Hi, we want our own black 96-well microplate with clear bottoms. Screening labs fill it, read fluorescence from above or below, and throw it away after one run. Plan on 1,000,000 a year. Each well has to take 300 µL without being brim-full, a bright well mustn't light up its neighbours, and people must see at a glance which end A1 is. Readers focus from below, so we can have at most 0.5 mm of bottom, with all 96 bottoms inside a 0.4 mm band of height.

It has to run on everyone's existing equipment. Foot 127.76 × 85.48 mm and height 14.35 mm, all ±0.25. A ledge all round for stackers, 6.1 mm up (±0.38) and at least 1.27 mm wide. Above that, the body must be 122.5 to 124.5 by 80.5 to 82.3 mm for lids. Wells are 9 mm apart, with A1 centred 14.38 mm from the left edge and 11.24 mm from the back, each centre within a 0.7 mm circle. Some readers push a 111 × 75 mm warming block up inside the foot, right to the bottoms.

Robots squeeze the long sides at ledge level with 20 N, on pads 30 mm long. Pipette tips, 0.8 mm across at the end, touch the bottom with 1 N, and a badly taught robot manages 2 N; I don't want dents or leaks. People press sealing foil on with 15 N and stack full plates 20 high, which mustn't slide or touch the bottoms. It sees −20 to 50 °C, water-based buffers and ethanol wipes, and nothing that leaches may touch the sample. Keep it under 45 g empty. We're a plastics moulder with one operator per press, and there's no room for a separate joining line.

---

## What the equipment fixes and what is left open

The foot, height, ledge, pitch and A1 position are given. Still open are the wells' shape, how 96 clear floors are sealed, and what carries the loads.

- **Stack:** a full plate weighs about 40 + 96 × 0.3 = 69 g, so the lowest of 20 carries 19 × 0.069 × 9.81 = 13 N.
- **Foil:** 15 N, at worst in the middle of the plate.
- **Gripper:** 20 N on the ledge's side, about 3 mm above the bench.
- **Tip:** 1 N, at times 2 N, on a spot 0.8 mm across in one window.

## Ninety-six floors without a joining line

| Choice | Option | Result |
|---|---|---|
| Floor | Glass sheet, bonded | Over 70 K it moves 0.47 mm less than polystyrene on a 109 mm length, and the glue touches the sample. Out |
| Floor | Clear moulding, 0.5 mm thick | Melt must run 66 mm from centre to corner, 130 times the thickness, which strains the windows; it also needs joining. Out |
| Floor | Film welded to a finished frame | 96 ring welds on a second line. Out |
| Floor | Film laid in the frame's mould | The melt fuses to it and the plate leaves the press whole. **Chosen** |
| Well block | Solid, with 96 bores | Fills 29 cm³ of pockets: 30 g more, so 70 g. It is 6 mm thick between four wells, against walls of about 1 mm. Out |
| Well block | Separate tubes joined by webs | About 40 g in all, thin walls. **Chosen** |

Film and frame are both polystyrene, so they fuse and expand alike between −20 and 50 °C.

## Wells that hold 300 µL and keep their light

Each bore tapers from 6.7 mm at the mouth to 6.1 mm at the window over 10.7 mm. That holds 344 µL, so 300 µL stands 1.3 mm below the rim. The taper also frees the core pins.

The tubes are black, 0.55 mm thick at the mouth and 0.9 mm where they meet the floor, with a 1.2 mm gap between neighbours at the rims. Above the floor, no two wells share a wall. The rims stand 0.3 mm above the deck, in one plane, so foil seals on them. A 1.2 mm floor joins the tubes' lower ends. It closes the pockets, which catch stray drops, and gives the film one flat face.

Webs 0.5 mm thick at the top make the block deep and stiff. Take one column of wells alone as a beam 84 mm long, from foot wall to foot wall: 15 × 84 / 4 = 315 N·mm on 16 mm³ at the web gives 20 MPa. Polystyrene yields at some 40 MPa. Without the web, that section has only 2.2 mm³.

## A film thick enough for the tip, but no thicker

The frame shrinks about 0.5 % as it cools, and the film resists. Laid in at 60 °C, the film itself shrinks 40 K × 0.00007 = 0.28 %, leaving about 0.2 % of mismatch. I estimate 0.16 mm of dish from that, still to be measured. A cold film would more than double it.

The tip sets the least thickness. On a window of 3.05 mm radius in 0.19 mm film, 2 N gives 12 × 1.35 / (4π × 0.19²) × ln(3.05 / 0.4) = 73 MPa, which is past yield and leaves a dent. I take 0.30 mm optical film, ordered to ±0.02 mm: the same sum gives 73 × (0.19 / 0.30)² = 29 MPa, and 15 MPa at 1 N.

The price is a harder pull on the frame, 1.6 times that of 0.19 mm film, which would dish the plate by only some 0.1 mm. A 0.5 mm sheet would pull 1.7 times as hard again and use up much of the 0.4 mm band.

The film measures 109 × 73.4 mm. It is fused over 2.9 mm between bores and at least 1.95 mm to its edge.

## Ribs that carry the stack and the gripper

The outer walls are 1.2 mm thick. Between them and the 1 mm wall round the wells runs a channel, open downward and crossed by 14 ribs at 27 mm pitch.

- **Stacking:** the ribs end 1.8 mm above the foot and stand on the deck below. The lower rims then reach 2.1 mm into the upper plate, whose film is 3.35 mm up, leaving 1.25 mm. Rib toes reach down beside the lower body with about 0.4 mm of play each side.
- **Warming block:** the ribs leave 112.5 × 76.5 mm free up to the film, 0.75 mm a side round the block.
- **Gripper:** a 30 mm pad always covers a rib. If one rib takes all 20 N, 5.35 mm below the middle of its 8.9 mm joint, it sees 107 / 8.8 + 20 / (0.67 × 8.9) = 16 MPa. The long-side ribs line up with webs in the well block.

Two 8 mm cut corners mark the A1 end. A shallow label field, 51 × 4 mm, lies beside column 12.

## Pieces and how they are made

| Piece | Material | Process | What it asks of the shape |
|---|---|---|---|
| Frame, 1 | Medical polystyrene, black | Injection moulded onto the film | Parting at the foot, 0.5 to 1° draft on outer walls, tubes, webs and ribs, no undercuts |
| Clear bottom, 1 | Medical polystyrene, clear | Extruded film, slit to width and cut to length | Plain rectangle that fits either way up or round |

A million a year justifies a hardened hot-runner tool. Four valve gates open on the deck by the inner wall, clear of rims and windows. The frame shrinks onto the 96 core pins in the fixed half, so ten ejectors there push on the deck. Gates and ejectors leave marks 2.4 mm across and 0.1 mm deep.

The film's nest in the moving half leaves a 0.3 mm step under the wells, flared at 20° to lead the film in. The film is bought on a roll.

## Steps at each press

1. Cut the film, clean it and warm it to 60 °C.
2. Lay it in the nest; vacuum holds it.
3. Close the mould; a sprung pin shuts on each window.
4. Inject the black melt, cool and eject.
5. Gauge the windows, leak test and bag.

## Check against the brief

- **300 µL:** met, 344 µL to the rim.
- **Foot, height, well positions:** met as drawn, 127.76 × 85.48 × 14.35 mm with A1 at 14.38 and 11.24 mm. The film may leave the foot about 0.13 mm over size, by estimate; gauge the first shots.
- **Ledge:** size met, 6.1 mm high and 1.6 mm wide at its narrowest. Edge radii leave only about 0.4 mm of that flat, so its hold in a stacker is to be tested; if it slips, the 0.9 mm outer radius must shrink.
- **Upper body:** met, 123.8 × 82 mm just above the 0.3 mm radius at its root and slightly less at the top.
- **Bottom thickness:** met, 0.30 mm.
- **0.4 mm height band:** to be tested. I set ±0.15 mm on the drawing. After the first shots the tool is corrected, so that the dish of some 0.16 mm lies half above and half below the drawn height.
- **Light between wells:** to be tested. The clear film runs on under the black walls and may carry a little light, more than a thinner film would.
- **Warming block:** met.
- **Gripper, 20 N:** met, 16 MPa.
- **Foil, 15 N:** met, 20 MPa.
- **Stack of 20:** met, 13 N over 14 ribs is under 1 N each, and 1.25 mm stays clear of the windows; a plate can shift about 0.4 mm before its toes stop it.
- **Tip, 1 N:** 15 MPa, well under yield; dents and leaks to be tested.
- **Tip, 2 N:** 29 MPa, or 33 MPa in film at its thinnest, 0.28 mm, under the yield of some 40 MPa; dents and leaks to be tested.
- **−20 to 50 °C, buffer:** met, polystyrene stays glassy to about 90 °C and water doesn't attack it. Ketones and aromatic solvents are ruled out.
- **Ethanol wipes:** to be tested, since the film and frame hold some moulded-in stress and might craze.
- **Nothing that leaches:** to be tested. No glue is used; the sample touches only polystyrene and the carbon black in it.
- **Under 45 g:** met, (35.5 + 2.4) cm³ × 1.05 = 40 g.
- **A1 end visible:** met.
- **No joining line:** met.
- **1,000,000 a year, one operator per press:** not shown. A single cavity would have to give a plate every 31.5 s, day and night. The cycle, with film loading and leak test, must be worked out before the number of cavities and presses is set.

design.py (build123d, millimetres) builds the pieces and their assembly, and ends with product, the parts list, where each made piece names the folder of its shop programs. Its other words: bodies: what moves as one, the first standing still; joins: how the copies of a body hold; order: each copy with the way it comes from, and how far; carries: the load of its use; yearly: how many are made in a year; spec: the ratings, loads, sizes and flows of such a product; tolerances: datums, sizes and fits that matter, by piece.

FILE: design.py
"""Black 96-well microplate, 330 µL a well: a polystyrene frame moulded onto a clear film."""
from math import radians, tan

from build123d import *


# Foot and height: ANSI/SLAS 1 (footprint), 2 (height) and 3 (medium flange)
FOOT_L, FOOT_W, FOOT_R = 127.76, 85.48, 2
HEIGHT = 14.35
FLANGE_H, FLANGE_EDGE_R = 6.1, 0.9

# Upper body, at the flange: it takes an SBS lid or the foot of the next plate
BODY_L, BODY_W, BODY_R = 123.8, 82, 2.2
KEY_CHAMFER = 8  # marks the corners at A1 and H1
DECK_EDGE_R = 0.9
RIM_H = 0.3  # the rims stand proud, so that a foil seals on them
DECK_Z = HEIGHT - RIM_H
WALL = 1.2  # flange, skirt, deck and pocket floor
DRAFT, RIB_DRAFT = 1, 0.5  # flange and skirt; inner wall, tubes, webs and ribs

# Wells: ANSI/SLAS 4, centred on the foot, so A1 lies 14.38 and 11.24 from its edges
COLUMNS, ROWS, PITCH = 12, 8, 9
MOUTH_D, WINDOW_D, WELL_DEPTH = 6.7, 6.1, 10.7  # 344 µL to the rim, so that the smallest well still takes 330
RIM_D = 7.8
WEB_T = 0.5
FIELD_L, FIELD_W, FIELD_R = 109, 73.4, 1.5
WINDOW_Z = HEIGHT - WELL_DEPTH
POCKET_Z = WINDOW_Z + WALL  # a floor joins the lower ends of the tubes

# Marks in the deck
LABEL_L, LABEL_W, LABEL_X, LABEL_DEPTH = 51, 4, 57.5, 0.3
MARK_D, MARK_DEPTH = 2.4, 0.1  # left by ejectors and by the nozzles of the valve gates
MARK_X, MARK_Y = 56.8, 38.1
GATES = [(x, y) for x in (-18, 18) for y in (-MARK_Y, MARK_Y)]  # over the inner wall, one for each 24 wells
EJECTORS = (
    [(-MARK_X, y) for y in (-27, 0, 27)]
    + [(MARK_X, y) for y in (-28.5, 28.5)]
    + [(x, MARK_Y) for x in (-45, 45)]
    + [(x, -MARK_Y) for x in (-36, 0, 36)]
)

# Underside
INNER_WALL = 1  # round the wells
BOTTOM_L, BOTTOM_W = FIELD_L, FIELD_W  # the film is fused over 1.95 or more round each bore
BOTTOM_T = 0.3  # optical film, +-0.02: takes a 2 N tip; a thicker one would bow the frame that shrinks on it more
SEAT_H, SEAT_LEAD = 0.3, 20  # low step under the wells, left by the film's nest in the mould and its lead-in
BOTTOM_Z, BLOCK_Z, CEILING_Z = WINDOW_Z - BOTTOM_T, WINDOW_Z + SEAT_H, DECK_Z - WALL
RIB_T, RIB_PITCH, SIDE_RIBS, END_RIBS = 0.6, 27, 4, 3  # brace skirt and flange from the inner wall
CLEAR_L, CLEAR_W = 112.5, 76.5  # between the ribs, up to the film: room for an SBS pedestal of 111 x 75
STACK_Z = 1.8  # in a stack the ribs stand on the deck below
STACK_PLAY, STACK_LEAD = 0.4, 5  # and their toes centre the plate on it, with a lead-in in degrees
INSIDE_R = 0.3  # corners of deck, skirt and flange

STANDING = (Align.CENTER, Align.CENTER, Align.MIN)


def side_faces(part):
    return part.faces().filter_by(Plane.XY, reverse=True)


def body_outline(inset=0):
    """Plan of the upper body, with its two cut corners."""
    with BuildSketch() as plan:
        Rectangle(BODY_L, BODY_W)
        chamfer(plan.vertices().group_by(Axis.X)[0], KEY_CHAMFER)
        fillet(plan.vertices(), BODY_R)
        if inset:
            offset(amount=-inset)
    return plan.sketch


def lattice(tip_z, root_z, thickness, pitch, columns, rows, length, width):
    """Thin crossing walls that thicken from tip to root."""
    tip = Plane.XY.offset(tip_z)
    with BuildPart() as walls:
        with BuildSketch(tip):
            with GridLocations(pitch, 0, columns, 1):
                Rectangle(thickness, width)
            with GridLocations(0, pitch, 1, rows):
                Rectangle(length, thickness)
        extrude(amount=root_z - tip_z)
        draft(side_faces(walls), tip, RIB_DRAFT if tip_z > root_z else -RIB_DRAFT)
    return walls.part


def underside():
    """The hollow under the plate: inside the flange, and the ribbed channel round the well block."""
    ceiling = Plane.XY.offset(CEILING_Z)
    with BuildPart() as block:
        with BuildSketch(ceiling):
            RectangleRounded(FIELD_L + 2 * INNER_WALL, FIELD_W + 2 * INNER_WALL, FIELD_R + INNER_WALL)
        extrude(amount=BLOCK_Z - CEILING_Z)
        draft(side_faces(block), ceiling, -RIB_DRAFT)
        with BuildSketch(Plane.XY.offset(WINDOW_Z)):
            Rectangle(BOTTOM_L, BOTTOM_W)
        extrude(amount=SEAT_H, taper=-SEAT_LEAD)

    with BuildPart() as ribs:
        add(lattice(0, CEILING_Z, RIB_T, RIB_PITCH, SIDE_RIBS, END_RIBS, FOOT_L, FOOT_W))
        with BuildSketch(Plane.XY.offset(BLOCK_Z)):
            Rectangle(CLEAR_L, CLEAR_W)
        extrude(amount=-BLOCK_Z, taper=-DRAFT, mode=Mode.SUBTRACT)
        with BuildSketch(Plane.XY.offset(STACK_Z)):
            Rectangle(BODY_L + STACK_PLAY, BODY_W + STACK_PLAY)
        extrude(amount=-STACK_Z, taper=-STACK_LEAD, mode=Mode.SUBTRACT)

    with BuildPart() as hollow:
        with BuildSketch():
            RectangleRounded(FOOT_L - 2 * WALL, FOOT_W - 2 * WALL, FOOT_R - WALL)
        extrude(amount=FLANGE_H - WALL, taper=DRAFT)
        fillet(hollow.edges().group_by(Axis.Z)[-1], INSIDE_R)
        with BuildSketch(Plane.XY.offset(FLANGE_H - WALL)):
            add(body_outline(WALL))
        extrude(amount=DECK_Z - FLANGE_H, taper=DRAFT)
        add(block.part, mode=Mode.SUBTRACT)
        fillet(hollow.edges().group_by(Axis.Z)[-1], INSIDE_R)
        add(ribs.part, mode=Mode.SUBTRACT)
    return hollow.part


def make_frame():
    """Black moulding: flange, skirt, deck and 96 webbed tubes, open at both ends."""
    deck = Plane.XY.offset(DECK_Z)
    with BuildPart() as field:
        with BuildSketch(deck):
            RectangleRounded(FIELD_L, FIELD_W, FIELD_R)
        extrude(amount=POCKET_Z - DECK_Z)
        draft(side_faces(field), deck, -RIB_DRAFT)

    with BuildPart() as frame:
        # flange and upper body
        with BuildSketch():
            RectangleRounded(FOOT_L, FOOT_W, FOOT_R)
        extrude(amount=FLANGE_H, taper=DRAFT)
        fillet(frame.edges().group_by(Axis.Z)[-1], FLANGE_EDGE_R)
        with BuildSketch(Plane.XY.offset(FLANGE_H)):
            add(body_outline())
        extrude(amount=DECK_Z - FLANGE_H, taper=DRAFT)
        fillet(frame.edges().group_by(Axis.Z)[-1], DECK_EDGE_R)
        ledge = frame.faces().filter_by(Plane.XY).sort_by(Axis.Z)[1]
        fillet(ledge.inner_wires()[0].edges(), INSIDE_R)
        add(underside(), mode=Mode.SUBTRACT)
        add(field.part, mode=Mode.SUBTRACT)

        # label field and round marks
        with BuildSketch(deck), Locations((LABEL_X, 0)):
            Rectangle(LABEL_W, LABEL_L)
        extrude(amount=-LABEL_DEPTH, mode=Mode.SUBTRACT)
        with Locations(deck), Locations(*EJECTORS, *GATES):
            Hole(MARK_D / 2, MARK_DEPTH)

        # webs along rows and columns
        add(lattice(DECK_Z, POCKET_Z, WEB_T, PITCH, COLUMNS, ROWS, FIELD_L, FIELD_W))

        # tubes and their bores
        tube_h = HEIGHT - POCKET_Z
        with Locations((0, 0, POCKET_Z)), GridLocations(PITCH, PITCH, COLUMNS, ROWS):
            Cone(RIM_D / 2 + tube_h * tan(radians(RIB_DRAFT)), RIM_D / 2, tube_h, align=STANDING)
        with Locations((0, 0, WINDOW_Z)), GridLocations(PITCH, PITCH, COLUMNS, ROWS):
            Cone(WINDOW_D / 2, MOUTH_D / 2, WELL_DEPTH, align=STANDING, mode=Mode.SUBTRACT)
    return frame.part


def make_clear_bottom():
    """Floor and window of all 96 wells. The frame fuses to its top face, which seals each bore."""
    with BuildPart() as bottom:
        with BuildSketch():
            Rectangle(BOTTOM_L, BOTTOM_W)
        extrude(amount=BOTTOM_T)
    return bottom.part


if __name__ == "__main__":
    assembly = Compound(children=[
        Location((0, 0, 0)) * make_frame(),  # Frame-1
        Location((0, 0, BOTTOM_Z)) * make_clear_bottom(),  # Clear bottom-1
    ])

GRIP = [0, -FOOT_W / 2, FLANGE_H / 2]  # middle of a long side
A1 = [-(COLUMNS - 1) * PITCH / 2, (ROWS - 1) * PITCH / 2]
WEIGHT = 0.39  # N, empty

product = {
    "name": "Black clear-bottom 96-well microplate, 330 µL",
    "yearly": 1000000,
    "pieces": {
        "Frame": {"folder": "frame", "material": "PS medical", "finish": "black plastic"},
        "Clear bottom": {"folder": "clear_bottom", "material": "PS medical", "finish": "clear"},
    },
    "bodies": {"plate": ["Frame-1", "Clear bottom-1"]},
    "joins": [["Frame-1", "Clear bottom-1", "overmould"]],
    # the frame is not put on: it is injected onto the clear bottom in its mould
    "order": [{"put": ["Clear bottom-1"]}, {"put": ["Frame-1"], "from": [0, 0, 1], "travel": 20}],
    "carries": [{"on": ["Frame-1"], "newtons": 20}],  # a hand that presses a foil on, or a stack of 25 filled plates
    "tolerances": {"Frame": {  # from the foot, the back and the left side, as ANSI/SLAS 1, 2 and 4 measure
        "datums": [[0, (WALL - FOOT_W) / 2, 0], [-FOOT_L / 4, FOOT_W / 2, 1], [-FOOT_L / 2, 0, 1]],
        "features": [
            {"at": [*A1, HEIGHT - 1], "position": 0.7},
            {"at": [-A1[0], -A1[1], HEIGHT - 1], "position": 0.7},
            {"at": [A1[0] + (RIM_D + MOUTH_D) / 4, A1[1], HEIGHT], "place": 0.25},
            {"at": [0, 0, WINDOW_Z], "place": 0.15},  # the plane of all 96 windows
            {"at": [FOOT_L / 2, 0, 1], "place": 0.25},
            {"at": [0, -FOOT_W / 2, 1], "place": 0.25},
        ],
    }},
    "spec": {
        "size": [FOOT_L, FOOT_W, HEIGHT],
        "mates": [["Frame-1", "SBS plate"], ["Frame-1", "SBS top"], ["Frame-1", "wells 96"], ["Frame-1", "pitch 9"]],
        "wetted": ["Frame-1", "Clear bottom-1"],
        "meets": ["water", "ethanol"],
        "range_c": [-20, 60],
        "celsius": [-20, 60],
        "grams": 40,
        "loads": [
            {"on": "Frame-1", "newtons": 26, "way": [0, 1, 0], "at": GRIP},  # a robot's gripper
            {"on": "Clear bottom-1", "newtons": 2, "way": [0, 0, -1], "at": [*A1, WINDOW_Z]},  # a tip on a window
        ],
        "acts": [
            {"act": "lift", "mate": "bench", "from": 0, "to": 20, "grip": "Frame-1", "at": GRIP,
             "by": ["weight"], "curve": [[0, 0], [0.2, WEIGHT], [20, WEIGHT]], "source": "worked"},
            {"act": "pipette into a well", "mate": "tip 200", "from": 0, "to": WELL_DEPTH, "hold": "Frame-1", "at": [*A1, HEIGHT],
             "by": ["the tip meets the window"], "curve": [[0, 0], [WELL_DEPTH - 0.1, 0], [WELL_DEPTH, 1]], "source": "estimate"},
            {"act": "plate lid", "mate": "SBS lid", "from": 0, "to": 6.5, "hold": "Frame-1", "at": [0, 0, HEIGHT],
             "by": ["weight of the lid"], "curve": [[0, 0], [0.2, 0.2], [6.5, 0.2]], "source": "worked"},
            {"act": "press a foil on", "mate": "sealing foil", "from": 0, "to": FIELD_L, "hold": "Frame-1", "at": [*A1, HEIGHT],
             "by": ["adhesive"], "curve": [[0, 0], [2, 15], [FIELD_L - 2, 15], [FIELD_L, 0]], "source": "estimate"},
            {"act": "seal peel", "mate": "sealing foil", "from": 0, "to": FIELD_L, "hold": "Frame-1", "at": [*A1, HEIGHT],
             "by": ["adhesive"], "curve": [[0, 0], [3, 12], [PITCH, 7], [FIELD_L - 3, 7], [FIELD_L, 0]], "source": "estimate"},
            {"act": "plate grip", "mate": "robot gripper", "from": 0, "to": 0.2, "grip": "Frame-1", "at": GRIP,
             "by": ["finger pads on the flange"], "curve": [[0, 0], [0.2, 12]], "source": "estimate"},
            {"act": "plate in nest", "mate": "SBS nest", "from": 0, "to": 4, "grip": "Frame-1", "at": GRIP,
             "by": ["the carrier's spring rubs on the flange"], "curve": [[0, 0], [1, 4], [2, 2], [3.9, 2], [4, 5]], "source": "estimate"},
            {"act": "lift off a stack", "mate": "SBS plate", "from": 0, "to": 20, "grip": "Frame-1", "at": GRIP,
             "by": ["weight"], "curve": [[0, 0], [0.2, WEIGHT], [STACK_Z, WEIGHT], [20, WEIGHT]], "source": "worked"},
        ],
    },
}
